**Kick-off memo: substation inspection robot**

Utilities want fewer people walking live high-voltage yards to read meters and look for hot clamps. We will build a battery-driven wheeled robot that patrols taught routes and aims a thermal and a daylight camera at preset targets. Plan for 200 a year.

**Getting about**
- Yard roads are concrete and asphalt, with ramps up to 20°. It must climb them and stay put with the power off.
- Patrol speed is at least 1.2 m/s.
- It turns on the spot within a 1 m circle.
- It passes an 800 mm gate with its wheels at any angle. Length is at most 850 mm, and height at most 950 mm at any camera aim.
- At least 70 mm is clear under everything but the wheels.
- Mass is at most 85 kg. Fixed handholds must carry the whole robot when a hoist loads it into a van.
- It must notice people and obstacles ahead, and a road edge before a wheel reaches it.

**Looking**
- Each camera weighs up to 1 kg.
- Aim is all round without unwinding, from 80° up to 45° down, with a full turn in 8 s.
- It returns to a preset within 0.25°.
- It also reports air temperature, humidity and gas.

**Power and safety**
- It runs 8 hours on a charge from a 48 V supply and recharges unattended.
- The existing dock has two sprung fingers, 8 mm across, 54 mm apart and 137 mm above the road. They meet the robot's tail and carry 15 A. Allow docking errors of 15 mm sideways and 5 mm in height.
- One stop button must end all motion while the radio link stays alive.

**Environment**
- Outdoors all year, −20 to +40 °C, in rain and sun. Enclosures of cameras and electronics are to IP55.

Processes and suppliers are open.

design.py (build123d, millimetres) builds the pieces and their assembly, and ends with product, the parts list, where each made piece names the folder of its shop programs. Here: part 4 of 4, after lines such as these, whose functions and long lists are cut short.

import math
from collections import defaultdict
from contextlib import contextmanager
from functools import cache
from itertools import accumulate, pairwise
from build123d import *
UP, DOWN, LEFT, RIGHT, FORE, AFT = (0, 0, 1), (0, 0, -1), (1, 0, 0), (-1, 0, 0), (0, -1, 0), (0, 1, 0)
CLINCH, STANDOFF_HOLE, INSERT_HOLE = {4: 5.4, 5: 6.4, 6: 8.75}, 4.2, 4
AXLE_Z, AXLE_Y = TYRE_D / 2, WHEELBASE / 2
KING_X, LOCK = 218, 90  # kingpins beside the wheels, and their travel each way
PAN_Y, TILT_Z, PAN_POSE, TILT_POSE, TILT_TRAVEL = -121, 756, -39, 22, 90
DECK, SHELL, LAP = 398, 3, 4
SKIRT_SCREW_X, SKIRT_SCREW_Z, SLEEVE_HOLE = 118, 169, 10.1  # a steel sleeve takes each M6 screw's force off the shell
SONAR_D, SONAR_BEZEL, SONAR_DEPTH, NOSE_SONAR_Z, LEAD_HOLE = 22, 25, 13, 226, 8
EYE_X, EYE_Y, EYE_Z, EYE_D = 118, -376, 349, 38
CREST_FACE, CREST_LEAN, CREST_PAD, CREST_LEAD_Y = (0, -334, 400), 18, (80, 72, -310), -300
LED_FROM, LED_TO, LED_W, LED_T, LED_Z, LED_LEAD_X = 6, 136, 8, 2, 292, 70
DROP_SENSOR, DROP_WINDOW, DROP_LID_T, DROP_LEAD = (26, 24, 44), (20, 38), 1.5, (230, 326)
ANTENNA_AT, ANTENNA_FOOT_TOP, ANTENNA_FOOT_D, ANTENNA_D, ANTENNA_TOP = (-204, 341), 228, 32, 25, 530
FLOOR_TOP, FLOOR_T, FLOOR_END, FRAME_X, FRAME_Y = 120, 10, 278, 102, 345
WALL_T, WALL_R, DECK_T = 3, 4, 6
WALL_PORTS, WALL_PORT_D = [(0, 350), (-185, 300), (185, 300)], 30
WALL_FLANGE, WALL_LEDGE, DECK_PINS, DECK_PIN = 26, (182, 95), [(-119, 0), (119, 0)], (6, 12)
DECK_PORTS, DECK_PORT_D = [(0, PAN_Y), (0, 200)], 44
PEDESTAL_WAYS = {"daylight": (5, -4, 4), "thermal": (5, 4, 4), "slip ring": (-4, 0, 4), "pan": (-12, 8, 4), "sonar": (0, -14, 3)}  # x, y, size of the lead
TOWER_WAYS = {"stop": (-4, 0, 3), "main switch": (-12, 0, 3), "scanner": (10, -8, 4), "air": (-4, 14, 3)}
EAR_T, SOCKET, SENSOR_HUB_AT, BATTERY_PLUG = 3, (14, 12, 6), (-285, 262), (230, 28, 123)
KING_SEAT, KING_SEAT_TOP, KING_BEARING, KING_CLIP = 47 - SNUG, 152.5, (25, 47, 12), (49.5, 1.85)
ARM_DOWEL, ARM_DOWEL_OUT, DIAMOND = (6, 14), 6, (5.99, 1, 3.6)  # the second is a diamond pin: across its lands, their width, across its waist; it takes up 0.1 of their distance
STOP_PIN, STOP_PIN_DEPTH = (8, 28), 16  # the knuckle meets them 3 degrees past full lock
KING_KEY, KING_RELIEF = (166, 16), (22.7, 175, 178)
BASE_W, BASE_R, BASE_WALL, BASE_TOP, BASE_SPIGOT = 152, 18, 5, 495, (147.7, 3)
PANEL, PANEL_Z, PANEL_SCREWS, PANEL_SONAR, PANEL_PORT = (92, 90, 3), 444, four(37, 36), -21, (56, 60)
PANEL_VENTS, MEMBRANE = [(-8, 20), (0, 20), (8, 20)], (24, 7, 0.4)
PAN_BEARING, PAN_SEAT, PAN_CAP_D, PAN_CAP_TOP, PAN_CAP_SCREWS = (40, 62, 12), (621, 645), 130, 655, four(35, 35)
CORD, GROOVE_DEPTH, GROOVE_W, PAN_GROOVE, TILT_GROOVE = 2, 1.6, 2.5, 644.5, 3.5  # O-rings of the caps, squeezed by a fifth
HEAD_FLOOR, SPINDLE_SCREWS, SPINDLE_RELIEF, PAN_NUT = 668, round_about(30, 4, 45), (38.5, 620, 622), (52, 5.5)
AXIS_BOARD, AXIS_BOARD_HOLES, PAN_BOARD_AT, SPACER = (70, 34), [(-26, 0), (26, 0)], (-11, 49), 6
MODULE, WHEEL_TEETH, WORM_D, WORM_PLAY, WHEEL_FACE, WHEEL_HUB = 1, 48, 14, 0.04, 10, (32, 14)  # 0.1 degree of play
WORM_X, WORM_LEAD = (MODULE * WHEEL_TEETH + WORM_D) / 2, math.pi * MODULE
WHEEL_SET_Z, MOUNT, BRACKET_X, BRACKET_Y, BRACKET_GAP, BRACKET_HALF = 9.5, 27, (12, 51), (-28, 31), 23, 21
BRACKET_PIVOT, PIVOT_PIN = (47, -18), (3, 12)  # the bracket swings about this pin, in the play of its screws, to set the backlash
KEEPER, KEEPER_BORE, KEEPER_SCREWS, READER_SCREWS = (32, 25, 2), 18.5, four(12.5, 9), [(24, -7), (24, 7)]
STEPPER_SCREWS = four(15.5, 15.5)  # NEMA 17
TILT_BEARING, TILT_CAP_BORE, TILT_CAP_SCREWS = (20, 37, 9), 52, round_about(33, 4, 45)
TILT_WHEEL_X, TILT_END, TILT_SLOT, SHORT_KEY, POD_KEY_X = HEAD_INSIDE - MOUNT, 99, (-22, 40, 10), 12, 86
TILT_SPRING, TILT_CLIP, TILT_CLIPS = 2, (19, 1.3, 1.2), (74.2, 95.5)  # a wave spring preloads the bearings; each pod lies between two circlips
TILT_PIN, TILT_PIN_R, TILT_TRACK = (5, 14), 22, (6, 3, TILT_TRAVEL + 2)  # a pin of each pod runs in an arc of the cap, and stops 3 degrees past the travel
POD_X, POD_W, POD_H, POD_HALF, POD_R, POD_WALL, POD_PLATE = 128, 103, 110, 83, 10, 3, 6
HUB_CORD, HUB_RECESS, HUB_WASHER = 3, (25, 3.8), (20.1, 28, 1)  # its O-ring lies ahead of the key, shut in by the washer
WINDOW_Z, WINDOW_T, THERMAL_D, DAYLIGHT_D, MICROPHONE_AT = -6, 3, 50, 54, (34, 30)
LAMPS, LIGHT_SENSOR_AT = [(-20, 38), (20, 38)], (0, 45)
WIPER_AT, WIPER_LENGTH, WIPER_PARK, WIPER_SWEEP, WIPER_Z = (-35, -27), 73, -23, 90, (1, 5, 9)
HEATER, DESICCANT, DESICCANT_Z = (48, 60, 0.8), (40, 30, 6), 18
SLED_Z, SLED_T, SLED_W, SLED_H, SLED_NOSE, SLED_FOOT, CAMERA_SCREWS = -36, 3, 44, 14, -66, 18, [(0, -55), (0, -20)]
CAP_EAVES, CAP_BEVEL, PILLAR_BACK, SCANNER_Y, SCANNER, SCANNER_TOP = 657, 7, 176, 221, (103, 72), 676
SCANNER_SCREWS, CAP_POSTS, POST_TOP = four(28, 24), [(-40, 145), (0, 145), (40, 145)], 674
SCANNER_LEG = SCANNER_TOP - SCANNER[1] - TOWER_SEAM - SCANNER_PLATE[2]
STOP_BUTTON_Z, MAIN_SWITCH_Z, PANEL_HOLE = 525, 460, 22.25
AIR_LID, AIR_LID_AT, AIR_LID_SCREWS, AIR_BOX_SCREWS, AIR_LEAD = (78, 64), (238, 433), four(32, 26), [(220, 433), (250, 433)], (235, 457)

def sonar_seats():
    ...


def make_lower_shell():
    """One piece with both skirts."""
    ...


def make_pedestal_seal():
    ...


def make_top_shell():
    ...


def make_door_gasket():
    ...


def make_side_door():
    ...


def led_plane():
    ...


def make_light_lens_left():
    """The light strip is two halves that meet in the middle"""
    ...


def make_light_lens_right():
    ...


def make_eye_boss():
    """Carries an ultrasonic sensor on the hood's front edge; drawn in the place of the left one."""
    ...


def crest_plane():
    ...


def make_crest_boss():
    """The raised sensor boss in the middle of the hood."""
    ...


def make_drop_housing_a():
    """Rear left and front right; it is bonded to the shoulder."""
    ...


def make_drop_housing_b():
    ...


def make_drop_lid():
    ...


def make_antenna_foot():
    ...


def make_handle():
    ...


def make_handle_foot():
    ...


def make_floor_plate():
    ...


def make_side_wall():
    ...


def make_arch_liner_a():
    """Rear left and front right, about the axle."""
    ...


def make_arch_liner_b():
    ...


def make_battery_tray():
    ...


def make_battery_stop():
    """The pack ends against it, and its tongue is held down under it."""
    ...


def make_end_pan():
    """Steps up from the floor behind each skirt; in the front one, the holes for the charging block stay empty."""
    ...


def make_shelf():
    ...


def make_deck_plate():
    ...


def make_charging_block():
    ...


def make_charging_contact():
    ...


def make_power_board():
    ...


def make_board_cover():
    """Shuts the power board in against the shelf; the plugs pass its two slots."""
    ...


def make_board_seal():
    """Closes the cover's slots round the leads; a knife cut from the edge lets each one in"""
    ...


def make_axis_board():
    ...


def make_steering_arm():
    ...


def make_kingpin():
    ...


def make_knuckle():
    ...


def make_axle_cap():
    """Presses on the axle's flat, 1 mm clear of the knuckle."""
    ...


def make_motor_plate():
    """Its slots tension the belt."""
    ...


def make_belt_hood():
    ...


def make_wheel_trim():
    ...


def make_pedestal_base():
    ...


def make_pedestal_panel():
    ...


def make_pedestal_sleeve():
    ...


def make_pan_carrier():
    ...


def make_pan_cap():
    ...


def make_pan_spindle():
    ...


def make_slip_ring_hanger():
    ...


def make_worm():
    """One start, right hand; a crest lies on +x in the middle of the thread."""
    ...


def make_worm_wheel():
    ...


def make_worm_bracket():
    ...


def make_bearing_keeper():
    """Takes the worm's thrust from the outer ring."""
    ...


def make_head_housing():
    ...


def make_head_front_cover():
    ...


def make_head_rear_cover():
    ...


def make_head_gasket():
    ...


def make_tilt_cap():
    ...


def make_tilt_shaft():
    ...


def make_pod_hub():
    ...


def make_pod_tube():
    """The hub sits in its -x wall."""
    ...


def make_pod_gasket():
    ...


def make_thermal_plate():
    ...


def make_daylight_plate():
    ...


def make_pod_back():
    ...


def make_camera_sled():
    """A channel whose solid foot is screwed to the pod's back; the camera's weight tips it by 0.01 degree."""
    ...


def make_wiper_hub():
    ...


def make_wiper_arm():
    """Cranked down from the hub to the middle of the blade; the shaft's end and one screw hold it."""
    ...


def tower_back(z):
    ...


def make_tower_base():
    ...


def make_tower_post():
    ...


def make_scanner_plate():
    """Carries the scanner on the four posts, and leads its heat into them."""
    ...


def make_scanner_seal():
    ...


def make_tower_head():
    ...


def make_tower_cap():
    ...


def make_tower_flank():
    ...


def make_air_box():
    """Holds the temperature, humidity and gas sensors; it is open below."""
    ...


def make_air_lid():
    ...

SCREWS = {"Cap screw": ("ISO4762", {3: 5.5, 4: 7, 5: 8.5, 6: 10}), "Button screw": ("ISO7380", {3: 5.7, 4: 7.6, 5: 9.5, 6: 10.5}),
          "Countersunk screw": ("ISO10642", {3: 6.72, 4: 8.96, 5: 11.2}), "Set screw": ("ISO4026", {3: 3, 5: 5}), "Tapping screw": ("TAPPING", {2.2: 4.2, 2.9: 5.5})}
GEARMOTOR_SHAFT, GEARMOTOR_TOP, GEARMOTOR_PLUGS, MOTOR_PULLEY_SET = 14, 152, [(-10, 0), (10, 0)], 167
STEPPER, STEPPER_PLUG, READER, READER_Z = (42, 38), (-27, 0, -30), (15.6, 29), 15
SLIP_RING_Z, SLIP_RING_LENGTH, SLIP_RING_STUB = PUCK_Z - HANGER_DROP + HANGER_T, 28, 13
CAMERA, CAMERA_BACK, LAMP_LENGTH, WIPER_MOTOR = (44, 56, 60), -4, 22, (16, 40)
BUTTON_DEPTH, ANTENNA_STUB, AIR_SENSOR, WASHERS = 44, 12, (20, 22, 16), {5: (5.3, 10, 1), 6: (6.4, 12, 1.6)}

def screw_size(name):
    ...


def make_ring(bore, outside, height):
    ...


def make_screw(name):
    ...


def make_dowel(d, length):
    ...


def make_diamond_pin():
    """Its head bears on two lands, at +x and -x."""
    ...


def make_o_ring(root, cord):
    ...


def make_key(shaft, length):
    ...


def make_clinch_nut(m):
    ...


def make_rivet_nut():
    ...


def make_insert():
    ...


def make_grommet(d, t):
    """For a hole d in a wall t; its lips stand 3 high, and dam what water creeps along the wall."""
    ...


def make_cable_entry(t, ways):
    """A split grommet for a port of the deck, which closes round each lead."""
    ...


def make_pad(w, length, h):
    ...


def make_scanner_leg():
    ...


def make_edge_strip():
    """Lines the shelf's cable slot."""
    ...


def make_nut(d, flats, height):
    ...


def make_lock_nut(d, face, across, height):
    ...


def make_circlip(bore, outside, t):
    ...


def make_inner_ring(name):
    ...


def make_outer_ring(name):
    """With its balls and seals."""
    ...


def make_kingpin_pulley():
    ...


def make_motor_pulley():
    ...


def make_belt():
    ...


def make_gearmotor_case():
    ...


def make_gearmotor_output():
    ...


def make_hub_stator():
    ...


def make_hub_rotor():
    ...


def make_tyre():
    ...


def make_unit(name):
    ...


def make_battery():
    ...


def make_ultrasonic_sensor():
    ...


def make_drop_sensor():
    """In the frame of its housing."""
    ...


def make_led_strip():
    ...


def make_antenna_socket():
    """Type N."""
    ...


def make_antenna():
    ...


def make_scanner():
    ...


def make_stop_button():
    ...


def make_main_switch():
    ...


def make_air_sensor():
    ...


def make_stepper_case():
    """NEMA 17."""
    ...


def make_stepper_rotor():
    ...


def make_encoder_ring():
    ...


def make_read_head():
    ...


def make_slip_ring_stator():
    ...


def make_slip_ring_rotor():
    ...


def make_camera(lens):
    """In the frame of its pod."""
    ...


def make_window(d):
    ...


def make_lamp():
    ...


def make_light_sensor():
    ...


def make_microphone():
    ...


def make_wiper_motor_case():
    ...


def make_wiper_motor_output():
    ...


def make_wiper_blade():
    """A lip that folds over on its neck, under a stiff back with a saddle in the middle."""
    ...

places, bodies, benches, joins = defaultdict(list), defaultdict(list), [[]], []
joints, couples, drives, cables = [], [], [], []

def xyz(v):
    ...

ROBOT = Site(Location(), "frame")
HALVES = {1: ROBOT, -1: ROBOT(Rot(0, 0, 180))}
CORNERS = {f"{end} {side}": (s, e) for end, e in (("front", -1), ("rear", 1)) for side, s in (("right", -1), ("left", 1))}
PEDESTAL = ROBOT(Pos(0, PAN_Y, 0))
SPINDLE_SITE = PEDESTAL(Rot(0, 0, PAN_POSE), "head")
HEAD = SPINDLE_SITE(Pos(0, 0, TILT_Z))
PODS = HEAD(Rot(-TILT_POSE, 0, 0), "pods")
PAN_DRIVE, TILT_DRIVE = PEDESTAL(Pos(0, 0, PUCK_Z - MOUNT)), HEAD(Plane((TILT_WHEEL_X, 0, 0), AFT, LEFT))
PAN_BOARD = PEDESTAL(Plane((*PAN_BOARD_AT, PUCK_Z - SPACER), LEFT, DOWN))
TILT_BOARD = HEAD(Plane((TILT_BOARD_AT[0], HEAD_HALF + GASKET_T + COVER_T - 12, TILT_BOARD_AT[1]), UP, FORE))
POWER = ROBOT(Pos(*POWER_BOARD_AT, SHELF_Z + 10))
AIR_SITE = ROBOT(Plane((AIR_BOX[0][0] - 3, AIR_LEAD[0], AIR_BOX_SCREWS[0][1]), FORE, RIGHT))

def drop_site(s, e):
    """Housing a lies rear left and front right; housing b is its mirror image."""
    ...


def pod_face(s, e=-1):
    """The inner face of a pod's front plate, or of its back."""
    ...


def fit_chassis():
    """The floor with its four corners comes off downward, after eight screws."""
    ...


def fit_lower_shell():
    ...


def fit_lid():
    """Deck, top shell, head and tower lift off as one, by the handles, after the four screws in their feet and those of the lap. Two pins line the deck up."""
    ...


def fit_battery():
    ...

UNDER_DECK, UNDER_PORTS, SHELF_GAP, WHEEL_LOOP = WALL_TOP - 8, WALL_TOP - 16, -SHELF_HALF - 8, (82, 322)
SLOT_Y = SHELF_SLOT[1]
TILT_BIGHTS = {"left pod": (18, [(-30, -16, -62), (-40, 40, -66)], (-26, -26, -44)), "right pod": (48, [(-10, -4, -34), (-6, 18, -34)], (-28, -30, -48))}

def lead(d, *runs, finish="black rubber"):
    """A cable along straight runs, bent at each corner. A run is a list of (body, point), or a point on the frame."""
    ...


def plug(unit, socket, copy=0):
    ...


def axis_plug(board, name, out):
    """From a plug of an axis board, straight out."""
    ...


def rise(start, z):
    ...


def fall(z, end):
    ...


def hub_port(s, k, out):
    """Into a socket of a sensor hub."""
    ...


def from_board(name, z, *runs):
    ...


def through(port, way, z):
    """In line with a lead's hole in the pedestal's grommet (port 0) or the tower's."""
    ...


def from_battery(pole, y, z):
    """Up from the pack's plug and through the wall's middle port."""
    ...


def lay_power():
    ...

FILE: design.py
def lay_data():
    def round_shelf(end, z):
        return ROBOT.run((end.X, SHELF_GAP, z), (end.X, SHELF_GAP, 215)) + fall(215, end)

    from_board("network", 352, (-43, -50, 352), round_shelf(plug("Network switch", "supply"), 352))
    lead(4, rise(plug("Computer", "network"), 364), round_shelf(plug("Network switch", "computer"), 364), finish="blue rubber")
    lead(3, rise(plug("Computer", "front bus"), 358), (-54, SHELF_GAP, 358), (0, SHELF_GAP - 8, 352), fall(352, plug("Hub drive", "bus", 0)))
    lead(3, rise(plug("Computer", "rear bus"), UNDER_DECK), (40, 240, UNDER_DECK), fall(UNDER_DECK, plug("Hub drive", "bus", 1)))
    side = Vector(0, SOCKET[1] / 2, -SOCKET[2] / 2)  # of a plug that points along the floor
    end = plug("Inertial unit", "computer") + side
    lead(3, rise(plug("Computer", "inertial"), 362), (end.X, SLOT_Y, 362), (end.X, SLOT_Y, end.Z), end)
    end = plug("Radio", "network") + side - Vector(0, SOCKET[1], 0)
    lead(3.5, rise(plug("Network switch", "radio"), 178), (end.X, -70, 178), (end.X, -70, end.Z), end, finish="blue rubber")
    start = plug("Radio", "antenna") + side
    lead(3, start, (start.X, 69, start.Z), (start.X, 69, 222), (-92, 130, 222), (-92, FRAME_Y + 7, 222), (-150, FRAME_Y + 7, 192), fall(184, (*ANTENNA_AT, ANTENNA_FOOT_TOP - ANTENNA_STUB)))
    lead(3, from_battery("data", 0, 344), (80, 0, 344), (80, -70, 360), fall(360, plug("Computer", "battery")))
    for name, z in (("stop", STOP_BUTTON_Z), ("main switch", MAIN_SWITCH_Z)):
        from_board(name, UNDER_PORTS, through(1, name, UNDER_PORTS), through(1, name, DECK + 20), (0, DECK_PORTS[1][1] + 8, z), tower_back(z).offset(-BUTTON_DEPTH).origin)
    lead(4, rise((0, SCANNER_Y - 20, SCANNER_TOP - SCANNER[1] - SOCKET[2]), 550), through(1, "scanner", 500), through(1, "scanner", UNDER_PORTS), fall(UNDER_PORTS, plug("Computer", "scanner")), finish="blue rubber")
    for name in ("daylight", "thermal"):
        lead(4, round_shelf(plug("Network switch", name), UNDER_PORTS)[::-1], through(0, name, UNDER_PORTS), through(0, name, SLIP_RING_Z - SLIP_RING_LENGTH), finish="blue rubber")


def lay_sensors():
    for s, name in ((1, "front sensors"), (-1, "rear sensors")):
        half = HALVES[s]
        from_board(name, 346, (s * 88, -24 - s * 30, 346), half.run((88, -240, 346), (62, -253, 300)), hub_port(s, 9, 13))
        lead(3, half.run((0, sonar_seats()[0].origin.Y + SONAR_DEPTH, NOSE_SONAR_Z), (0, -330, NOSE_SONAR_Z), (40, -317, 248)), hub_port(s, 0, 18)[1:])
        for side, k in ((1, 8), (-1, 7)):
            x, (y, z) = side * DROP_LEAD[0], WALL_PORTS[1]
            lead(3, drop_site(s * side, -s).run((3, 4.2, 10), (3, -8, 10)), half.run((x, -175, DROP_LEAD[1]), (x, -125, DROP_LEAD[1]), (side * 135, -125, z), (side * 135, y, z), (side * 84, y, z), (side * 93, -212, z), (side * 84, -250, z - 10)),
                 hub_port(s, k, 24))
    for side, k in ((1, 1), (-1, 2)):
        lead(3, (side * EYE_X, EYE_Y + SONAR_DEPTH, EYE_Z), (side * EYE_X, -338, EYE_Z), (44, -338, 320), hub_port(1, k, 30))
        lead(2, ROBOT(led_plane()).run((side * LED_LEAD_X, 0, 0.1), (side * LED_LEAD_X, 0, -20)), (36, -330, 284), hub_port(1, k + 2, 38))
    lead(3, ROBOT(crest_plane()).run((0, 0, -SONAR_DEPTH)), rise((0, CREST_LEAD_Y + 1, 388.5), 364), (30, -285, 330), hub_port(1, 5, 45))
    z = PANEL_Z + PANEL_SONAR
    lead(3, (0, PAN_Y - BASE_W / 2 - PANEL[2] + SONAR_DEPTH, z), through(0, "sonar", z), through(0, "sonar", UNDER_PORTS), (12, -262, 372), hub_port(1, 6, 60))
    start = AIR_SITE.point((0, AIR_SENSOR[1] / 2, AIR_SENSOR[2] / 2))
    lead(3, rise(start, AIR_LEAD[1]), (-20, *AIR_LEAD), through(1, "air", 420), through(1, "air", UNDER_PORTS), (-36, 285, 340), hub_port(-1, 5, 40))


def lay_head():
    from_board("slip ring", UNDER_PORTS, through(0, "slip ring", UNDER_PORTS), through(0, "slip ring", SLIP_RING_Z - SLIP_RING_LENGTH))
    from_board("pan", UNDER_PORTS, through(0, "pan", UNDER_PORTS), through(0, "pan", 470), axis_plug(PAN_BOARD, "supply", 60)[::-1])
    motor = lambda site, out: site.run((WORM_X + STEPPER_PLUG[0] - out, BRACKET_Y[0] + STEPPER_PLUG[2], 0), (WORM_X + STEPPER_PLUG[0], BRACKET_Y[0] + STEPPER_PLUG[2], 0))
    reader = lambda site: site.run((READER[1], -2, 18), (56, -2, 18), (56, -2, -30))
    lead(3, axis_plug(PAN_BOARD, "motor", 62), PEDESTAL.run((-24, 30, 536), (-24, -58, 536)), motor(PAN_DRIVE, 28))
    lead(2.5, reader(PAN_DRIVE), axis_plug(PAN_BOARD, "encoder", 42)[::-1])
    lead(5, SPINDLE_SITE.run((2.5, 0, SLIP_RING_Z + SLIP_RING_STUB), (2.5, 0, HEAD_FLOOR + 30)), axis_plug(TILT_BOARD, "supply", 32)[::-1])
    lead(3, axis_plug(TILT_BOARD, "motor", 22), HEAD.run((-40, 22, -40), (-30, -14, -66)), motor(TILT_DRIVE, 18))
    lead(2.5, reader(TILT_DRIVE), HEAD.run((-2, 30, -8)), axis_plug(TILT_BOARD, "encoder", 14)[::-1])
    for s, name in ((1, "left pod"), (-1, "right pod")):
        slot, z, pod = TILT_SLOT[0], s * 2.2, PODS(Pos(s * POD_X, 0, 0))
        out, supply, data = TILT_BIGHTS[name]
        lead(3.5, axis_plug(TILT_BOARD, name, out), HEAD.run(*supply), PODS.run((slot - s * 12, 24, z), (slot - s * 8, -1.6, z)), pod.run((-s * 6, -1.6, z)))
        lead(3, SPINDLE_SITE.run((-2.5, s * 2, SLIP_RING_Z + SLIP_RING_STUB), (-2.5, s * 2, HEAD_FLOOR + 20)), HEAD.run(data, (slot + s * 3, 36, -30)),
             PODS.run((slot + s * 3, 30, z), (slot + s * 5, 2, z)), pod.run((-s * 6, 2, z)), finish="blue rubber")
        top = lambda x: pod.run((x, CAMERA_BACK - 10, 44), (x, CAMERA_BACK - 10, SLED_Z + CAMERA[2] + SOCKET[2]))
        behind = lambda spot, depth: pod_face(s).run((*spot, POD_PLATE - depth), (*spot, POD_PLATE - depth - 14))
        lead(2, behind((sum(HEATER[:2]) / 4, WINDOW_Z), POD_PLATE + HEATER[2]), pod.run((sum(HEATER[:2]) / 4, -40, 44)), top(5.5))
        if s < 0:
            lead(2, behind(MICROPHONE_AT, 11), top(0))
        else:
            for spot, x in (*zip(LAMPS, (-2, 4)), (LIGHT_SENSOR_AT, 1)):
                lead(2, behind(spot, LAMP_LENGTH), top(x))
            lead(3, behind(WIPER_AT, POD_PLATE + WIPER_MOTOR[1]), pod.run((WIPER_AT[0], -30, 44)), top(-4))


def lay_cables():
    lay_power()
    lay_data()
    lay_sensors()
    lay_head()


# Pieces

WHITE, BRIGHT, BLACK = "#eceef2 paint", "aluminium", "black paint"
BAR, SHEET, SECTION = "aluminium 6061-T6", "aluminium 5052-H32", "aluminium 6063-T6"
MADE = {
    "Lower shell": ("ABS", WHITE), "Top shell": ("ABS", WHITE), "Side door": ("ABS", WHITE), "Door gasket": ("foam", "light grey rubber"), "Light lens left": ("resin", "#e4eee2 plastic"), "Light lens right": ("resin", "#e4eee2 plastic"),
    "Eye boss": ("resin", WHITE), "Crest boss": ("resin", WHITE), "Drop housing a": ("ASA", WHITE), "Drop housing b": ("ASA", WHITE), "Drop lid": (SHEET, WHITE), "Antenna foot": ("resin", WHITE),
    "Handle": ("stainless steel 304", "stainless steel"), "Handle foot": ("stainless steel 304", "stainless steel"),
    "Floor plate": (BAR, "dark grey paint"), "Side wall": (SHEET, WHITE), "Arch liner a": (SHEET, WHITE), "Arch liner b": (SHEET, WHITE), "Battery tray": (SHEET, WHITE),
    "End pan": (SHEET, WHITE), "Shelf": (SHEET, BRIGHT), "Deck plate": (SHEET, BRIGHT), "Charging block": ("acetal (POM)", "black plastic"), "Charging contact": ("brass C260", "brass"),
    "Battery stop": ("acetal (POM)", "black plastic"), "Board cover": ("ASA", "grey plastic"), "Board seal": ("rubber EPDM", "black rubber"), "Power board": ("FR4", "green plastic"), "Axis board": ("FR4", "green plastic"),
    "Steering arm": (BAR, BLACK), "Kingpin": ("alloy steel 42CrMo4", "zinc steel"), "Knuckle": (BAR, BLACK), "Axle cap": ("structural steel S355", "zinc steel"),
    "Motor plate": ("mild steel S235", "zinc steel"), "Belt hood": ("ASA", "#dfe1e6 plastic"), "Wheel trim": (BAR, BRIGHT),
    "Pedestal seal": ("foam", "white rubber"), "Pedestal base": (SECTION, WHITE), "Pedestal panel": (SHEET, WHITE), "Pedestal sleeve": ("aluminium A356", WHITE), "Pan carrier": (BAR, WHITE), "Pan cap": (BAR, BLACK),
    "Pan spindle": ("stainless steel 303", "stainless steel"), "Slip ring hanger": (SHEET, BRIGHT),
    "Worm": ("alloy steel 42CrMo4", "steel"), "Worm bracket": (BAR, BRIGHT), "Bearing keeper": ("stainless steel 304", "stainless steel"),
    "Head housing": (SECTION, WHITE), "Head front cover": (BAR, WHITE), "Head rear cover": (BAR, WHITE), "Head gasket": ("rubber EPDM", "light grey rubber"), "Tilt cap": (BAR, BLACK),
    "Tilt shaft": ("stainless steel 303", "stainless steel"), "Pod hub": (BAR, BRIGHT), "Pod tube": (SECTION, WHITE), "Pod gasket": ("rubber EPDM", "light grey rubber"),
    "Thermal plate": (BAR, WHITE), "Daylight plate": (BAR, WHITE), "Pod back": (BAR, WHITE), "Camera sled": (BAR, BRIGHT),
    "Wiper hub": (BAR, BLACK), "Wiper arm": ("stainless spring steel 301", BLACK), "Scanner plate": (SHEET, BRIGHT), "Scanner seal": ("foam", "black rubber"),
    "Tower post": (BAR, BRIGHT), "Tower base": ("ASA", WHITE), "Tower head": ("ASA", WHITE), "Tower cap": ("ASA", WHITE), "Tower flank": (SHEET, WHITE), "Air box": ("ASA", WHITE), "Air lid": (SHEET, WHITE)}


def bought(name, finish="steel", material="steel", grams=None, **more):
    return {"bought": name, "finish": finish, "material": material, **({"grams": grams} if grams else {}), **more}


def thread(d, pitch, z0, z1, spots=((0, 0),), male=False):
    return [{"male": male, "d": d, "pitch": pitch, "from": [x, y, z0], "to": [x, y, z1]} for x, y in spots]


def boxed(name, grams, finish="dark grey paint"):
    return bought(f"{name}, IP55", finish, "aluminium", grams)


def lip_seal(size):
    return bought(f"lip seal {size}, NBR", "black rubber", "rubber NBR")


HUB_MOTOR = "brushless hub motor 8 inch, 48 V 250 W at 300 rpm, 8 Nm, 16 Nm at 15 A, with spring brake 10 Nm and its hand release, Hall sensors, encoder and thermistor"
GEARMOTOR = "servo gearmotor 48 V 60 W, planetary 100:1, with spring brake 0.3 Nm on the motor, CAN drive and absolute encoder"
STEPPER_MOTOR, SLIP_RING = "stepper motor NEMA 17, 24 V 1.5 A, 0.4 Nm", "capsule slip ring 22 mm, 12 ways 2 A, with two Ethernet channels"
WIPER_GEARMOTOR = "sealed gear motor 16 mm, 24 V 2 W, with encoder"
BEARING_NAMES = {"Kingpin": "angular-contact ball bearing 7005-2RS, 25 x 47 x 12", "Pan": "angular-contact ball bearing 71908-2RZ, 40 x 62 x 12", "Tilt": "ball bearing 6904-2RS, 20 x 37 x 9", "Worm": "BEARING 608"}
BOUGHT = {
    "Hub stator": bought(HUB_MOTOR, "blackened steel", grams=1850), "Hub rotor": bought(HUB_MOTOR, "#1d212b paint", "aluminium", 1000),
    "Tyre": bought("solid tyre 200 x 52", "black rubber", "rubber", 550),
    "Gearmotor case": bought(GEARMOTOR, "black paint", grams=1400), "Gearmotor output": bought(GEARMOTOR, grams=60),
    "Kingpin pulley": bought("timing pulley AT5, 28 teeth, bore 25 with keyway", BRIGHT, "aluminium"),
    "Motor pulley": bought("timing pulley AT5, 28 teeth, bore 14 with keyway", BRIGHT, "aluminium", threads=[{"male": False, "d": 5, "pitch": 0.8, "from": [-21, 0, MOTOR_PULLEY_SET], "to": [-7, 0, MOTOR_PULLEY_SET]}]),
    "Steering belt": bought("timing belt AT5, 480 x 20", "black rubber", "rubber"),
    **{f"{name} bearing {part} ring": bought(sold) for name, sold in BEARING_NAMES.items() for part in ("outer", "inner")},
    "Kingpin seal": lip_seal("32 x 47 x 6"), "Pan seal": lip_seal("45 x 55 x 6"), "Tilt seal": lip_seal("20 x 30 x 5"),
    "Bore circlip": bought("circlip DIN 472, 47", "blackened steel", "spring steel", flexible=True), "Shaft circlip": bought("circlip DIN 471, 20", "blackened steel", "spring steel"),
    "Lock nut": bought("bearing lock nut KM5, self-locking", threads=thread(25, 1.5, 0, 7)), "Worm nut": {"bought": "ISO4035 M8x1"},
    "Pan nut": bought("thin bearing lock nut M40 x 1, self-locking", threads=thread(40, 1, 0, PAN_NUT[1])), "Hub washer": bought("shim ring DIN 988, 20 x 28 x 1", "stainless steel", "stainless steel"),
    "Tilt spring": bought("wave spring 20 x 25, free 3.5, 150 N at 2", "stainless steel", "spring steel", 2),
    "Worm wheel": bought("throated worm wheel, bronze, module 1, 48 teeth, for a one-start worm of 14, bore 20 with keyway", "bronze", "phosphor bronze",
                         threads=[{"male": False, "d": 5, "pitch": 0.8, "from": [-WHEEL_HUB[0] / 2, 0, WHEEL_SET_Z], "to": [-10, 0, WHEEL_SET_Z]}]),
    "Deck pin": {"bought": "ISO2338 6x12"}, "Pivot pin": {"bought": "ISO2338 3x12"}, "Tilt pin": {"bought": "ISO2338 5x14", "finish": "stainless steel"},
    "Scanner leg": bought("hexagon spacer M4 x 32, male and female", BRIGHT, "aluminium", threads=thread(4, 0.7, 0, 10) + thread(4, 0.7, SCANNER_LEG + 6, SCANNER_LEG, male=True)),
    "Vent membrane": bought("adhesive vent 24 x 7, membrane on a polyester backing", "white plastic", "PET"), "Desiccant": bought("adhesive desiccant pad 40 x 30, silica gel in fibreboard", "white plastic", "card", 5),
    "Window heater": bought("self-limiting foil heater ring 48 x 60, 24 V 3 W", "orange plastic", "silicone", 2),
    "Kingpin key": bought("parallel key DIN 6885, 8 x 5 x 16"), "Shaft key": bought("parallel key DIN 6885, 6 x 4 x 12"),
    "Stop pin": {"bought": "ISO2338 8x28", "finish": "stainless steel"}, "Arm dowel": {"bought": "ISO2338 6x14"}, "Knuckle dowel": {"bought": "ISO2338 4x10"},
    "Diamond pin": bought("diamond locating pin 6 x 14, hardened, shank m6, head g6"),
    **{f"{name} O-ring": {"bought": f"ORING {size}", "finish": "black rubber"} for name, size in (("Pan", "126x2"), ("Tilt", "48x2"), ("Hub", "20x3"))},
    **{f"Clinch nut M{m}": {"bought": f"CLINCH M{m}"} for m in CLINCH}, **{f"Washer M{m}": {"bought": f"ISO7089 M{m}", "finish": "stainless steel"} for m in WASHERS},
    "Standoff M3x10": {"bought": "STANDOFF M3x10"}, "Standoff M3x12": {"bought": "STANDOFF M3x12"},  # the longer is of the blind kind, so that no hole passes the gasket
    "Rivet nut": bought("blind rivet nut M4", threads=thread(4, 0.7, -10, 1)), "Board spacer": bought("spacer 3.2 x 6 x 6", "brass", "brass"),
    "Shell sleeve": bought("spacer 6.4 x 10 x 3", "stainless steel", "stainless steel"), "Insert": {"bought": "INSERT M3x3", "finish": "brass"},
    **{name: bought(sold, "black rubber", "rubber EPDM") for name, sold in (("Grommet", "grommet 24 x 30 x 3"), ("Pedestal grommet", "split cable entry grommet 44 x 6, five leads"), ("Tower grommet", "split cable entry grommet 44 x 9, four leads"))},
    "Edge strip": bought("edge strip for 3 mm sheet, 280 long", "black rubber", "rubber EPDM"),
    "Panel nut": bought("panel nut M22 x 1", "black plastic", "PA6", threads=thread(22, 1, 0, 5)),
    "Battery": bought("LiFePO4 battery pack 48 V 25 Ah 80 A, with protection board, charge counter on CAN, thermistor and heater", "#2a3140 paint", "aluminium", 11500),
    "Hub drive": boxed("twin wheel controller 48 V, 2 x 15 A, CAN, with brake outputs and a steering outlet fused at 7.5 A", 420), "Network switch": boxed("Ethernet switch 12 V 4 W, four ports, with PoE", 240),
    "Converter 24 V": boxed("DC-DC converter 48 V to 24 V, 120 W", 210, BRIGHT), "Converter 12 V": boxed("DC-DC converter 48 V to 12 V, 120 W", 210, BRIGHT),
    "Inertial unit": boxed("inertial sensor, USB 5 V", 40, "orange paint"), "Radio": boxed("wireless bridge 5 GHz, PoE 6 W", 130),
    "Computer": boxed("fanless computer 12 V 35 W, with CAN", 850, "black paint"), "Sensor hub": boxed("sensor hub 12 V, 9 ports, CAN", 90, "black plastic"),
    "Fuse block": bought("fuse block 58 V, 80 A, 7.5 A and 15 A, with minus bar and charge diode, IP55", "black plastic", "PA6", 160),
    "Contactor": bought("DC contactor 100 A, coil 12 V 3 W, IP55", "black plastic", "PA6", 280),
    "Ultrasonic sensor": bought("ultrasonic sensor 12 V, 22 mm", "black plastic", "ABS", 12), "Drop sensor": bought("infrared distance sensor 12 V", "black plastic", "ABS", 30),
    "LED strip": bought("LED strip 12 V 2 W, white", "white plastic", "PC", 4),
    # The N thread is 5/8-24 UNEF
    "Antenna": bought("glass-fibre antenna 5 GHz on a spring foot, N plug", "#8f9099 plastic", "PC", 140, threads=thread(16, 1, 0, ANTENNA_STUB + 1)),
    "Antenna socket": bought("N bulkhead socket", "chrome", "brass", 25, threads=thread(16, 1, ANTENNA_STUB, 0, male=True)),
    "Laser scanner": bought("laser scanner 16 lines over 20 degrees, 12 V 9 W", "#14161c plastic", "aluminium", 830, threads=thread(4, 0.7, -SCANNER[1], 8 - SCANNER[1], SCANNER_SCREWS)),
    "Stop button": bought("emergency stop switch 22 mm, latching, 2 NC, 3 A", "red plastic", "PA6", 45, threads=thread(22, 1, 0, -14, male=True)),
    "Main switch": bought("rotary switch 22 mm, 60 V 6 A", "black plastic", "PA6", 35, threads=thread(22, 1, 0, -14, male=True)),
    "Air sensor": bought("temperature, humidity and gas sensor 12 V", "grey plastic", "ABS", 10),
    "Stepper case": bought(STEPPER_MOTOR, "black paint", grams=275, threads=thread(3, 0.5, 0, -4.5, STEPPER_SCREWS)), "Stepper rotor": bought(STEPPER_MOTOR, grams=5),
    "Encoder ring": bought("magnetic pole ring 20 x 30", "blackened steel"), "Read head": bought("absolute encoder read head 5 V", "black plastic", "PA6", 4, threads=thread(3, 0.5, READER_Z, BRACKET_HALF, READER_SCREWS)),
    "Slip ring stator": bought(SLIP_RING, "black plastic", "PC", 22), "Slip ring rotor": bought(SLIP_RING, "black plastic", "PC", 8),
    **{name: bought(sold, "black paint", "aluminium", grams, threads=thread(3, 0.5, SLED_Z, SLED_Z + 6, CAMERA_SCREWS))
       for name, sold, grams in (("Daylight camera", "zoom camera module 24 V 6 W, with lamp, heater and wiper outputs", 330), ("Thermal camera", "thermal camera module 640 x 512, 24 V 4 W, with heater output and audio input", 300))},
    "Daylight window": bought("glass window 54 x 3", "#66708c paint", "glass"), "Thermal window": bought("germanium window 50 x 3", "#101018 paint", "glass", 31),
    "Lamp": bought("LED lamp M10, 24 V 1 W", "chrome", "aluminium", 6, threads=thread(10, 1, 0, -LAMP_LENGTH, male=True)),
    "Light sensor": bought("light sensor M8, 5 V", "black plastic", "PA6", 3, threads=thread(8, 1, 0, -LAMP_LENGTH, male=True)), "Microphone": bought("electret microphone 4 mm, 5 V", "black plastic", "aluminium", 1),
    "Wiper motor case": bought(WIPER_GEARMOTOR, grams=36, threads=thread(10, 1, 0, -POD_PLATE, male=True)), "Wiper motor output": bought(WIPER_GEARMOTOR, grams=2),
    "Wiper blade": bought("wiper blade 58 mm, on a steel back", "black rubber", "rubber EPDM")}


def copies(name, piece):
    return [at * piece for at in places[name]]


def wheels(angle):
    return {f"{name} steering": angle(s, e) for name, (s, e) in CORNERS.items()}


if __name__ == "__main__":
    fit_chassis()
    fit_lower_shell()
    fit_lid()
    fit_battery()
    ROBOT.put("Antenna", [(*ANTENNA_AT, ANTENNA_FOOT_TOP)])
    lay_cables()

    assembly = Compound(children=[
        *copies("Lower shell", make_lower_shell()),  # Lower shell
        *copies("Top shell", make_top_shell()),  # Top shell
        *copies("Side door", make_side_door()),  # Side door
        *copies("Door gasket", make_door_gasket()),  # Door gasket
        *copies("Light lens left", make_light_lens_left()),  # Light lens left
        *copies("Light lens right", make_light_lens_right()),  # Light lens right
        *copies("Eye boss", make_eye_boss()),  # Eye boss
        *copies("Crest boss", make_crest_boss()),  # Crest boss
        *copies("Drop housing a", make_drop_housing_a()),  # Drop housing a
        *copies("Drop housing b", make_drop_housing_b()),  # Drop housing b
        *copies("Drop lid", make_drop_lid()),  # Drop lid
        *copies("Antenna foot", make_antenna_foot()),  # Antenna foot
        *copies("Handle", make_handle()),  # Handle
        *copies("Handle foot", make_handle_foot()),  # Handle foot
        *copies("Floor plate", make_floor_plate()),  # Floor plate
        *copies("Side wall", make_side_wall()),  # Side wall
        *copies("Arch liner a", make_arch_liner_a()),  # Arch liner a
        *copies("Arch liner b", make_arch_liner_b()),  # Arch liner b
        *copies("Battery tray", make_battery_tray()),  # Battery tray
        *copies("Battery stop", make_battery_stop()),  # Battery stop
        *copies("End pan", make_end_pan()),  # End pan
        *copies("Shelf", make_shelf()),  # Shelf
        *copies("Deck plate", make_deck_plate()),  # Deck plate
        *copies("Charging block", make_charging_block()),  # Charging block
        *copies("Charging contact", make_charging_contact()),  # Charging contact
        *copies("Power board", make_power_board()),  # Power board
        *copies("Board cover", make_board_cover()),  # Board cover
        *copies("Board seal", make_board_seal()),  # Board seal
        *copies("Axis board", make_axis_board()),  # Axis board
        *copies("Steering arm", make_steering_arm()),  # Steering arm
        *copies("Kingpin", make_kingpin()),  # Kingpin
        *copies("Knuckle", make_knuckle()),  # Knuckle
        *copies("Axle cap", make_axle_cap()),  # Axle cap
        *copies("Motor plate", make_motor_plate()),  # Motor plate
        *copies("Belt hood", make_belt_hood()),  # Belt hood
        *copies("Wheel trim", make_wheel_trim()),  # Wheel trim
        *copies("Pedestal seal", make_pedestal_seal()),  # Pedestal seal
        *copies("Pedestal base", make_pedestal_base()),  # Pedestal base
        *copies("Pedestal panel", make_pedestal_panel()),  # Pedestal panel
        *copies("Pedestal sleeve", make_pedestal_sleeve()),  # Pedestal sleeve
        *copies("Pan carrier", make_pan_carrier()),  # Pan carrier
        *copies("Pan cap", make_pan_cap()),  # Pan cap
        *copies("Pan spindle", make_pan_spindle()),  # Pan spindle
        *copies("Slip ring hanger", make_slip_ring_hanger()),  # Slip ring hanger
        *copies("Worm", make_worm()),  # Worm
        *copies("Worm bracket", make_worm_bracket()),  # Worm bracket
        *copies("Bearing keeper", make_bearing_keeper()),  # Bearing keeper
        *copies("Head housing", make_head_housing()),  # Head housing
        *copies("Head front cover", make_head_front_cover()),  # Head front cover
        *copies("Head rear cover", make_head_rear_cover()),  # Head rear cover
        *copies("Head gasket", make_head_gasket()),  # Head gasket
        *copies("Tilt cap", make_tilt_cap()),  # Tilt cap
        *copies("Tilt shaft", make_tilt_shaft()),  # Tilt shaft
        *copies("Pod hub", make_pod_hub()),  # Pod hub
        *copies("Pod tube", make_pod_tube()),  # Pod tube
        *copies("Pod gasket", make_pod_gasket()),  # Pod gasket
        *copies("Thermal plate", make_thermal_plate()),  # Thermal plate
        *copies("Daylight plate", make_daylight_plate()),  # Daylight plate
        *copies("Pod back", make_pod_back()),  # Pod back
        *copies("Camera sled", make_camera_sled()),  # Camera sled
        *copies("Wiper hub", make_wiper_hub()),  # Wiper hub
        *copies("Wiper arm", make_wiper_arm()),  # Wiper arm
        *copies("Tower post", make_tower_post()),  # Tower post
        *copies("Scanner plate", make_scanner_plate()),  # Scanner plate
        *copies("Scanner seal", make_scanner_seal()),  # Scanner seal
        *copies("Tower base", make_tower_base()),  # Tower base
        *copies("Tower head", make_tower_head()),  # Tower head
        *copies("Tower cap", make_tower_cap()),  # Tower cap
        *copies("Tower flank", make_tower_flank()),  # Tower flank
        *copies("Air box", make_air_box()),  # Air box
        *copies("Air lid", make_air_lid()),  # Air lid
        *copies("Hub stator", make_hub_stator()),  # Hub stator
        *copies("Hub rotor", make_hub_rotor()),  # Hub rotor
        *copies("Tyre", make_tyre()),  # Tyre
        *copies("Gearmotor case", make_gearmotor_case()),  # Gearmotor case
        *copies("Gearmotor output", make_gearmotor_output()),  # Gearmotor output
        *copies("Kingpin pulley", make_kingpin_pulley()),  # Kingpin pulley
        *copies("Motor pulley", make_motor_pulley()),  # Motor pulley
        *copies("Steering belt", make_belt()),  # Steering belt
        *copies("Worm wheel", make_worm_wheel()),  # Worm wheel
        *copies("Kingpin bearing outer ring", make_outer_ring("Kingpin")),  # Kingpin bearing outer ring
        *copies("Kingpin bearing inner ring", make_inner_ring("Kingpin")),  # Kingpin bearing inner ring
        *copies("Pan bearing outer ring", make_outer_ring("Pan")),  # Pan bearing outer ring
        *copies("Pan bearing inner ring", make_inner_ring("Pan")),  # Pan bearing inner ring
        *copies("Tilt bearing outer ring", make_outer_ring("Tilt")),  # Tilt bearing outer ring
        *copies("Tilt bearing inner ring", make_inner_ring("Tilt")),  # Tilt bearing inner ring
        *copies("Worm bearing outer ring", make_outer_ring("Worm")),  # Worm bearing outer ring
        *copies("Worm bearing inner ring", make_inner_ring("Worm")),  # Worm bearing inner ring
        *copies("Kingpin seal", make_ring(32, KING_BEARING[1], 6)),  # Kingpin seal
        *copies("Pan seal", make_ring(45, 55, 6)),  # Pan seal
        *copies("Tilt seal", make_ring(20, 30, 5)),  # Tilt seal
        *copies("Bore circlip", make_circlip(41, KING_CLIP[0], 1.75)),  # Bore circlip
        *copies("Shaft circlip", make_circlip(TILT_CLIP[0], 25, TILT_CLIP[2])),  # Shaft circlip
        *copies("Hub washer", make_ring(*HUB_WASHER)),  # Hub washer
        *copies("Tilt spring", make_ring(20.2, 25, TILT_SPRING)),  # Tilt spring
        *copies("Lock nut", make_lock_nut(25, 32, 38, 7)),  # Lock nut
        *copies("Pan nut", make_lock_nut(40, 47, *PAN_NUT)),  # Pan nut
        *copies("Worm nut", make_nut(8, 13, 4)),  # Worm nut
        *copies("Kingpin key", make_key(KING_BEARING[0], KING_KEY[1])),  # Kingpin key
        *copies("Shaft key", make_key(20, SHORT_KEY)),  # Shaft key
        *copies("Stop pin", make_dowel(*STOP_PIN)),  # Stop pin
        *copies("Arm dowel", make_dowel(*ARM_DOWEL)),  # Arm dowel
        *copies("Diamond pin", make_diamond_pin()),  # Diamond pin
        *copies("Knuckle dowel", make_dowel(4, 10)),  # Knuckle dowel
        *copies("Deck pin", make_dowel(*DECK_PIN)),  # Deck pin
        *copies("Pivot pin", make_dowel(*PIVOT_PIN)),  # Pivot pin
        *copies("Tilt pin", make_dowel(*TILT_PIN)),  # Tilt pin
        *copies("Pan O-ring", make_o_ring(PAN_CAP_D - 2 * GROOVE_DEPTH, CORD)),  # Pan O-ring
        *copies("Tilt O-ring", make_o_ring(TILT_CAP_BORE - 2 * GROOVE_DEPTH, CORD)),  # Tilt O-ring
        *copies("Hub O-ring", make_o_ring(20, HUB_CORD)),  # Hub O-ring
        *copies("Clinch nut M4", make_clinch_nut(4)),  # Clinch nut M4
        *copies("Clinch nut M5", make_clinch_nut(5)),  # Clinch nut M5
        *copies("Clinch nut M6", make_clinch_nut(6)),  # Clinch nut M6
        *copies("Washer M5", make_ring(*WASHERS[5])),  # Washer M5
        *copies("Washer M6", make_ring(*WASHERS[6])),  # Washer M6
        *copies("Standoff M3x10", make_ring(3, STANDOFF_HOLE, 10)),  # Standoff M3x10
        *copies("Standoff M3x12", make_ring(3, STANDOFF_HOLE, 12)),  # Standoff M3x12
        *copies("Rivet nut", make_rivet_nut()),  # Rivet nut
        *copies("Board spacer", make_ring(3.2, 6, SPACER)),  # Board spacer
        *copies("Scanner leg", make_scanner_leg()),  # Scanner leg
        *copies("Shell sleeve", make_ring(6.4, SLEEVE_HOLE - 0.1, SHELL)),  # Shell sleeve
        *copies("Insert", make_insert()),  # Insert
        *copies("Grommet", make_grommet(WALL_PORT_D, WALL_T)),  # Grommet
        *copies("Pedestal grommet", make_cable_entry(DECK_T, PEDESTAL_WAYS)),  # Pedestal grommet
        *copies("Tower grommet", make_cable_entry(DECK_T + SHELL, TOWER_WAYS)),  # Tower grommet
        *copies("Edge strip", make_edge_strip()),  # Edge strip
        *copies("Vent membrane", make_pad(*MEMBRANE)),  # Vent membrane
        *copies("Panel nut", make_nut(22, 27, 5)),  # Panel nut
        *copies("Battery", make_battery()),  # Battery
        *copies("Hub drive", make_unit("Hub drive")),  # Hub drive
        *copies("Network switch", make_unit("Network switch")),  # Network switch
        *copies("Converter 24 V", make_unit("Converter 24 V")),  # Converter 24 V
        *copies("Converter 12 V", make_unit("Converter 12 V")),  # Converter 12 V
        *copies("Inertial unit", make_unit("Inertial unit")),  # Inertial unit
        *copies("Radio", make_unit("Radio")),  # Radio
        *copies("Computer", make_unit("Computer")),  # Computer
        *copies("Sensor hub", make_unit("Sensor hub")),  # Sensor hub
        *copies("Fuse block", make_unit("Fuse block")),  # Fuse block
        *copies("Contactor", make_unit("Contactor")),  # Contactor
        *copies("Ultrasonic sensor", make_ultrasonic_sensor()),  # Ultrasonic sensor
        *copies("Drop sensor", make_drop_sensor()),  # Drop sensor
        *copies("LED strip", make_led_strip()),  # LED strip
        *copies("Antenna", make_antenna()),  # Antenna

        *copies("Antenna socket", make_antenna_socket()),  # Antenna socket
        *copies("Laser scanner", make_scanner()),  # Laser scanner
        *copies("Stop button", make_stop_button()),  # Stop button
        *copies("Main switch", make_main_switch()),  # Main switch
        *copies("Air sensor", make_air_sensor()),  # Air sensor
        *copies("Stepper case", make_stepper_case()),  # Stepper case
        *copies("Stepper rotor", make_stepper_rotor()),  # Stepper rotor
        *copies("Encoder ring", make_encoder_ring()),  # Encoder ring
        *copies("Read head", make_read_head()),  # Read head
        *copies("Slip ring stator", make_slip_ring_stator()),  # Slip ring stator
        *copies("Slip ring rotor", make_slip_ring_rotor()),  # Slip ring rotor
        *copies("Daylight camera", make_camera(46)),  # Daylight camera
        *copies("Thermal camera", make_camera(42)),  # Thermal camera
        *copies("Daylight window", make_window(DAYLIGHT_D)),  # Daylight window
        *copies("Thermal window", make_window(THERMAL_D)),  # Thermal window
        *copies("Window heater", make_ring(*HEATER)),  # Window heater
        *copies("Desiccant", make_pad(*DESICCANT)),  # Desiccant
        *copies("Lamp", make_lamp()),  # Lamp
        *copies("Light sensor", make_light_sensor()),  # Light sensor
        *copies("Microphone", make_microphone()),  # Microphone
        *copies("Wiper motor case", make_wiper_motor_case()),  # Wiper motor case
        *copies("Wiper motor output", make_wiper_motor_output()),  # Wiper motor output
        *copies("Wiper blade", make_wiper_blade()),  # Wiper blade
        *copies("Button screw M3x6", make_screw("Button screw M3x6")),  # Button screw M3x6
        *copies("Button screw M3x8", make_screw("Button screw M3x8")),  # Button screw M3x8
        *copies("Button screw M4x8", make_screw("Button screw M4x8")),  # Button screw M4x8
        *copies("Button screw M4x12", make_screw("Button screw M4x12")),  # Button screw M4x12
        *copies("Button screw M4x16", make_screw("Button screw M4x16")),  # Button screw M4x16
        *copies("Button screw M5x12", make_screw("Button screw M5x12")),  # Button screw M5x12
        *copies("Button screw M6x12", make_screw("Button screw M6x12")),  # Button screw M6x12
        *copies("Button screw M6x20", make_screw("Button screw M6x20")),  # Button screw M6x20
        *copies("Cap screw M3x6", make_screw("Cap screw M3x6")),  # Cap screw M3x6
        *copies("Cap screw M3x8", make_screw("Cap screw M3x8")),  # Cap screw M3x8
        *copies("Cap screw M3x16", make_screw("Cap screw M3x16")),  # Cap screw M3x16
        *copies("Cap screw M4x8", make_screw("Cap screw M4x8")),  # Cap screw M4x8
        *copies("Cap screw M4x10", make_screw("Cap screw M4x10")),  # Cap screw M4x10
        *copies("Cap screw M4x16", make_screw("Cap screw M4x16")),  # Cap screw M4x16
        *copies("Cap screw M4x35", make_screw("Cap screw M4x35")),  # Cap screw M4x35
        *copies("Cap screw M4x40", make_screw("Cap screw M4x40")),  # Cap screw M4x40
        *copies("Cap screw M4x50", make_screw("Cap screw M4x50")),  # Cap screw M4x50
        *copies("Cap screw M5x12", make_screw("Cap screw M5x12")),  # Cap screw M5x12
        *copies("Cap screw M5x16", make_screw("Cap screw M5x16")),  # Cap screw M5x16
        *copies("Cap screw M5x30", make_screw("Cap screw M5x30")),  # Cap screw M5x30
        *copies("Cap screw M6x10", make_screw("Cap screw M6x10")),  # Cap screw M6x10
        *copies("Cap screw M6x16", make_screw("Cap screw M6x16")),  # Cap screw M6x16
        *copies("Cap screw M6x20", make_screw("Cap screw M6x20")),  # Cap screw M6x20
        *copies("Cap screw M6x25", make_screw("Cap screw M6x25")),  # Cap screw M6x25
        *copies("Cap screw M6x110", make_screw("Cap screw M6x110")),  # Cap screw M6x110
        *copies("Cap screw M6x150", make_screw("Cap screw M6x150")),  # Cap screw M6x150
        *copies("Countersunk screw M3x12", make_screw("Countersunk screw M3x12")),  # Countersunk screw M3x12
        *copies("Countersunk screw M4x12", make_screw("Countersunk screw M4x12")),  # Countersunk screw M4x12
        *copies("Countersunk screw M5x20", make_screw("Countersunk screw M5x20")),  # Countersunk screw M5x20
        *copies("Set screw M3x3", make_screw("Set screw M3x3")),  # Set screw M3x3
        *copies("Set screw M5x6", make_screw("Set screw M5x6")),  # Set screw M5x6
        *copies("Set screw M5x12", make_screw("Set screw M5x12")),  # Set screw M5x12
        *copies("Tapping screw 2.2x9.5", make_screw("Tapping screw 2.2x9.5")),  # Tapping screw 2.2x9.5
        *copies("Tapping screw 2.9x13", make_screw("Tapping screw 2.9x13")),  # Tapping screw 2.9x13
    ])

    SPIN = round(math.degrees(math.atan2(AXLE_Y, KING_X)))
    product = {
        "name": "Substation inspection robot",
        "yearly": 200,
        "pieces": {**{name: {"folder": name.lower().replace(" ", "_"), "material": material, "finish": finish, **({"flexible": True} if name == "Wiper arm" else {})}
                      for name, (material, finish) in MADE.items()}, **BOUGHT,
                   **{name: {"bought": f"{SCREWS[screw_size(name)[0]][0]} {name.split()[-1]}", "finish": "stainless steel"} for name in places if " screw " in name}},
        "bodies": bodies,
        # Welds are TIG fillets; shell fittings and windows are bonded with polyurethane. Screws and nuts in metal go in with a sealing
        # threadlocker; the pedestal's seams, the flanges of spindle and pod hubs, the tower's foot, the board's cover and the small lids lie on liquid gasket
        "joins": joins,
        "joints": sorted(joints, key=lambda joint: ["frame", "head"].index(joint["on"]) if joint["on"] in ("frame", "head") else 2),
        "couples": couples,
        # Steering: 60 W at 3000 rpm are 0.19 Nm, x 100 x 0.8.
        # Pan and tilt: 0.4 Nm x 48 x 0.4. The worms are run in with their wheels and packed with low-temperature grease; 4 Nm press the flanks with 280 MPa.
        "drives": drives,
        "bends": [["Wiper blade-1", "Daylight window-1"], ["Wiper blade-1", "Daylight plate-1"]],
        "tools": [{"on": f"Camera sled-{k}", "at": xyz(PODS.point((s * POD_X, -40, WINDOW_Z))), "payload_kg": 1} for k, s in ((1, -1), (2, 1))],
        "rolls": {"along": FORE, "wheels": [[f"{name} wheel", f"Tyre-{k}"] for k, name in enumerate(CORNERS, 1)]},
        # Rails
        #   48 V, 72 A peak   battery, fuse block (80 A), contactor (100 A), both hub drives; a red and a black core of 10 mm2 all the way, on M6 studs.
        #                     The dock's contacts charge through 15 A and a diode.
        #   48 V, 3 A         fuse block (7.5 A), power board (5 A), main switch, both converters and the board's 3.3 V.
        #   24 V, 5 A         its converter, the power board's stop relay: the pan board (2 A) and, through the slip ring, the tilt board and both pods (2 A).
        #   12 V, 10 A        its converter, power board: computer with scanner (6.3 A), network switch (2 A), each sensor hub (2 A), stop loop (0.5 A).
        # Motors, brakes and encoders; the worms lock by themselves, and there is no fan: the frame carries the heat out
        #   4 hub motors, 15 A peak        a channel of a hub drive each. A torsion lead of 3 x 1.5 and 12 x 0.14 mm2 holds phases, brake, Hall sensors, encoder and thermistor;
        #                                  it lies loose through kingpin and hood and in a loop in the frame, so that 530 mm share the steering's twist.
        #   4 steering gearmotors, 3 A     their own drives, brakes and encoders; 48 V (7.5 A, 0.75 mm2) and CAN from the hub drive's "steering" socket, looped from left to right.
        #   2 steppers, 1.5 A a phase      two bridges on an axis board each, plug "motor"; the read heads on plug "encoder", 5 V, their data divided to 3.2 V.
        #   wiper with encoder, 2 lamps, light sensor    the daylight camera's outputs and inputs; the microphone goes to the thermal camera, and each window heater to its camera.
        # Sensors and data
        #   front sensor hub    nose, eye, crest and pedestal ultrasonics, two drop sensors, both LED strips.
        #   rear sensor hub     tail ultrasonic, two drop sensors, air sensor.
        #   computer            scanner (12 V and Ethernet), inertial unit (USB), the battery's charge counter and a CAN bus to each hub drive, another in its supply lead to boards and hubs.
        #   network switch      computer, radio (PoE, coax to the antenna) and each camera, on a blue lead and a channel of the slip ring of its own.
        #   Both axis boards are alike; the pan board's two pod plugs stay empty. Plugs that differ in voltage or use differ in family or number of ways.
        # Stop: one contact of the button lies in series with the contactor's coil (12 V, 0.25 A), the other with that of the power board's relay (48 V, 10 mA).
        #   The contactor drops wheels and steering, and the springs close all eight brakes; the relay takes the 24 V off pan, tilt and wiper. Computer and radio stay alive.
        #   The relay's second pole precharges the drives through the contactor's coil lead. The board reads their voltage there, and closes the contactor once it has risen;
        #   if it doesn't fall at a stop, the contactor has welded, and the battery's protection board is told to open.
        # The leads into the lid have 150 mm of slack and a plug each, so that it can be raised and parted; all but the wheels' leads are tied every 150 mm
        "cables": cables,
        "order": benches[0],
        "show": [{"move": {"roll": 400, "pan": -PAN_POSE, "tilt": -TILT_POSE}, "seconds": 1.4},
                 {"move": {"pan": 100, "tilt": 25, **wheels(lambda s, e: s * e * -SPIN)}, "seconds": 1.6},
                 {"move": {"wiper": WIPER_SWEEP}, "seconds": 0.5},
                 {"move": {"wiper": 0}, "seconds": 0.5},
                 {"move": {"pan": 0, "tilt": 0, **wheels(lambda s, e: 0)}, "seconds": 1.7},
                 {"move": {"roll": 600}, "seconds": 0.7}],
        # The rating is that of the enclosures: head, pods, pedestal, tower, the power board's cover, the battery and the boxed units.
        # The body over them is a hood that drains and breathes downward.
        "spec": {"size": [648, 760, None], "grams": 75000, "volts": 48, "run_hours": 8, "ip": 55, "hot": {"Battery-1": 30, "Window heater-1": 40, "Window heater-2": 40},
                 "loads": [{"on": f"Handle-{k}", "newtons": 370, "way": UP} for k in (1, 2)]}}
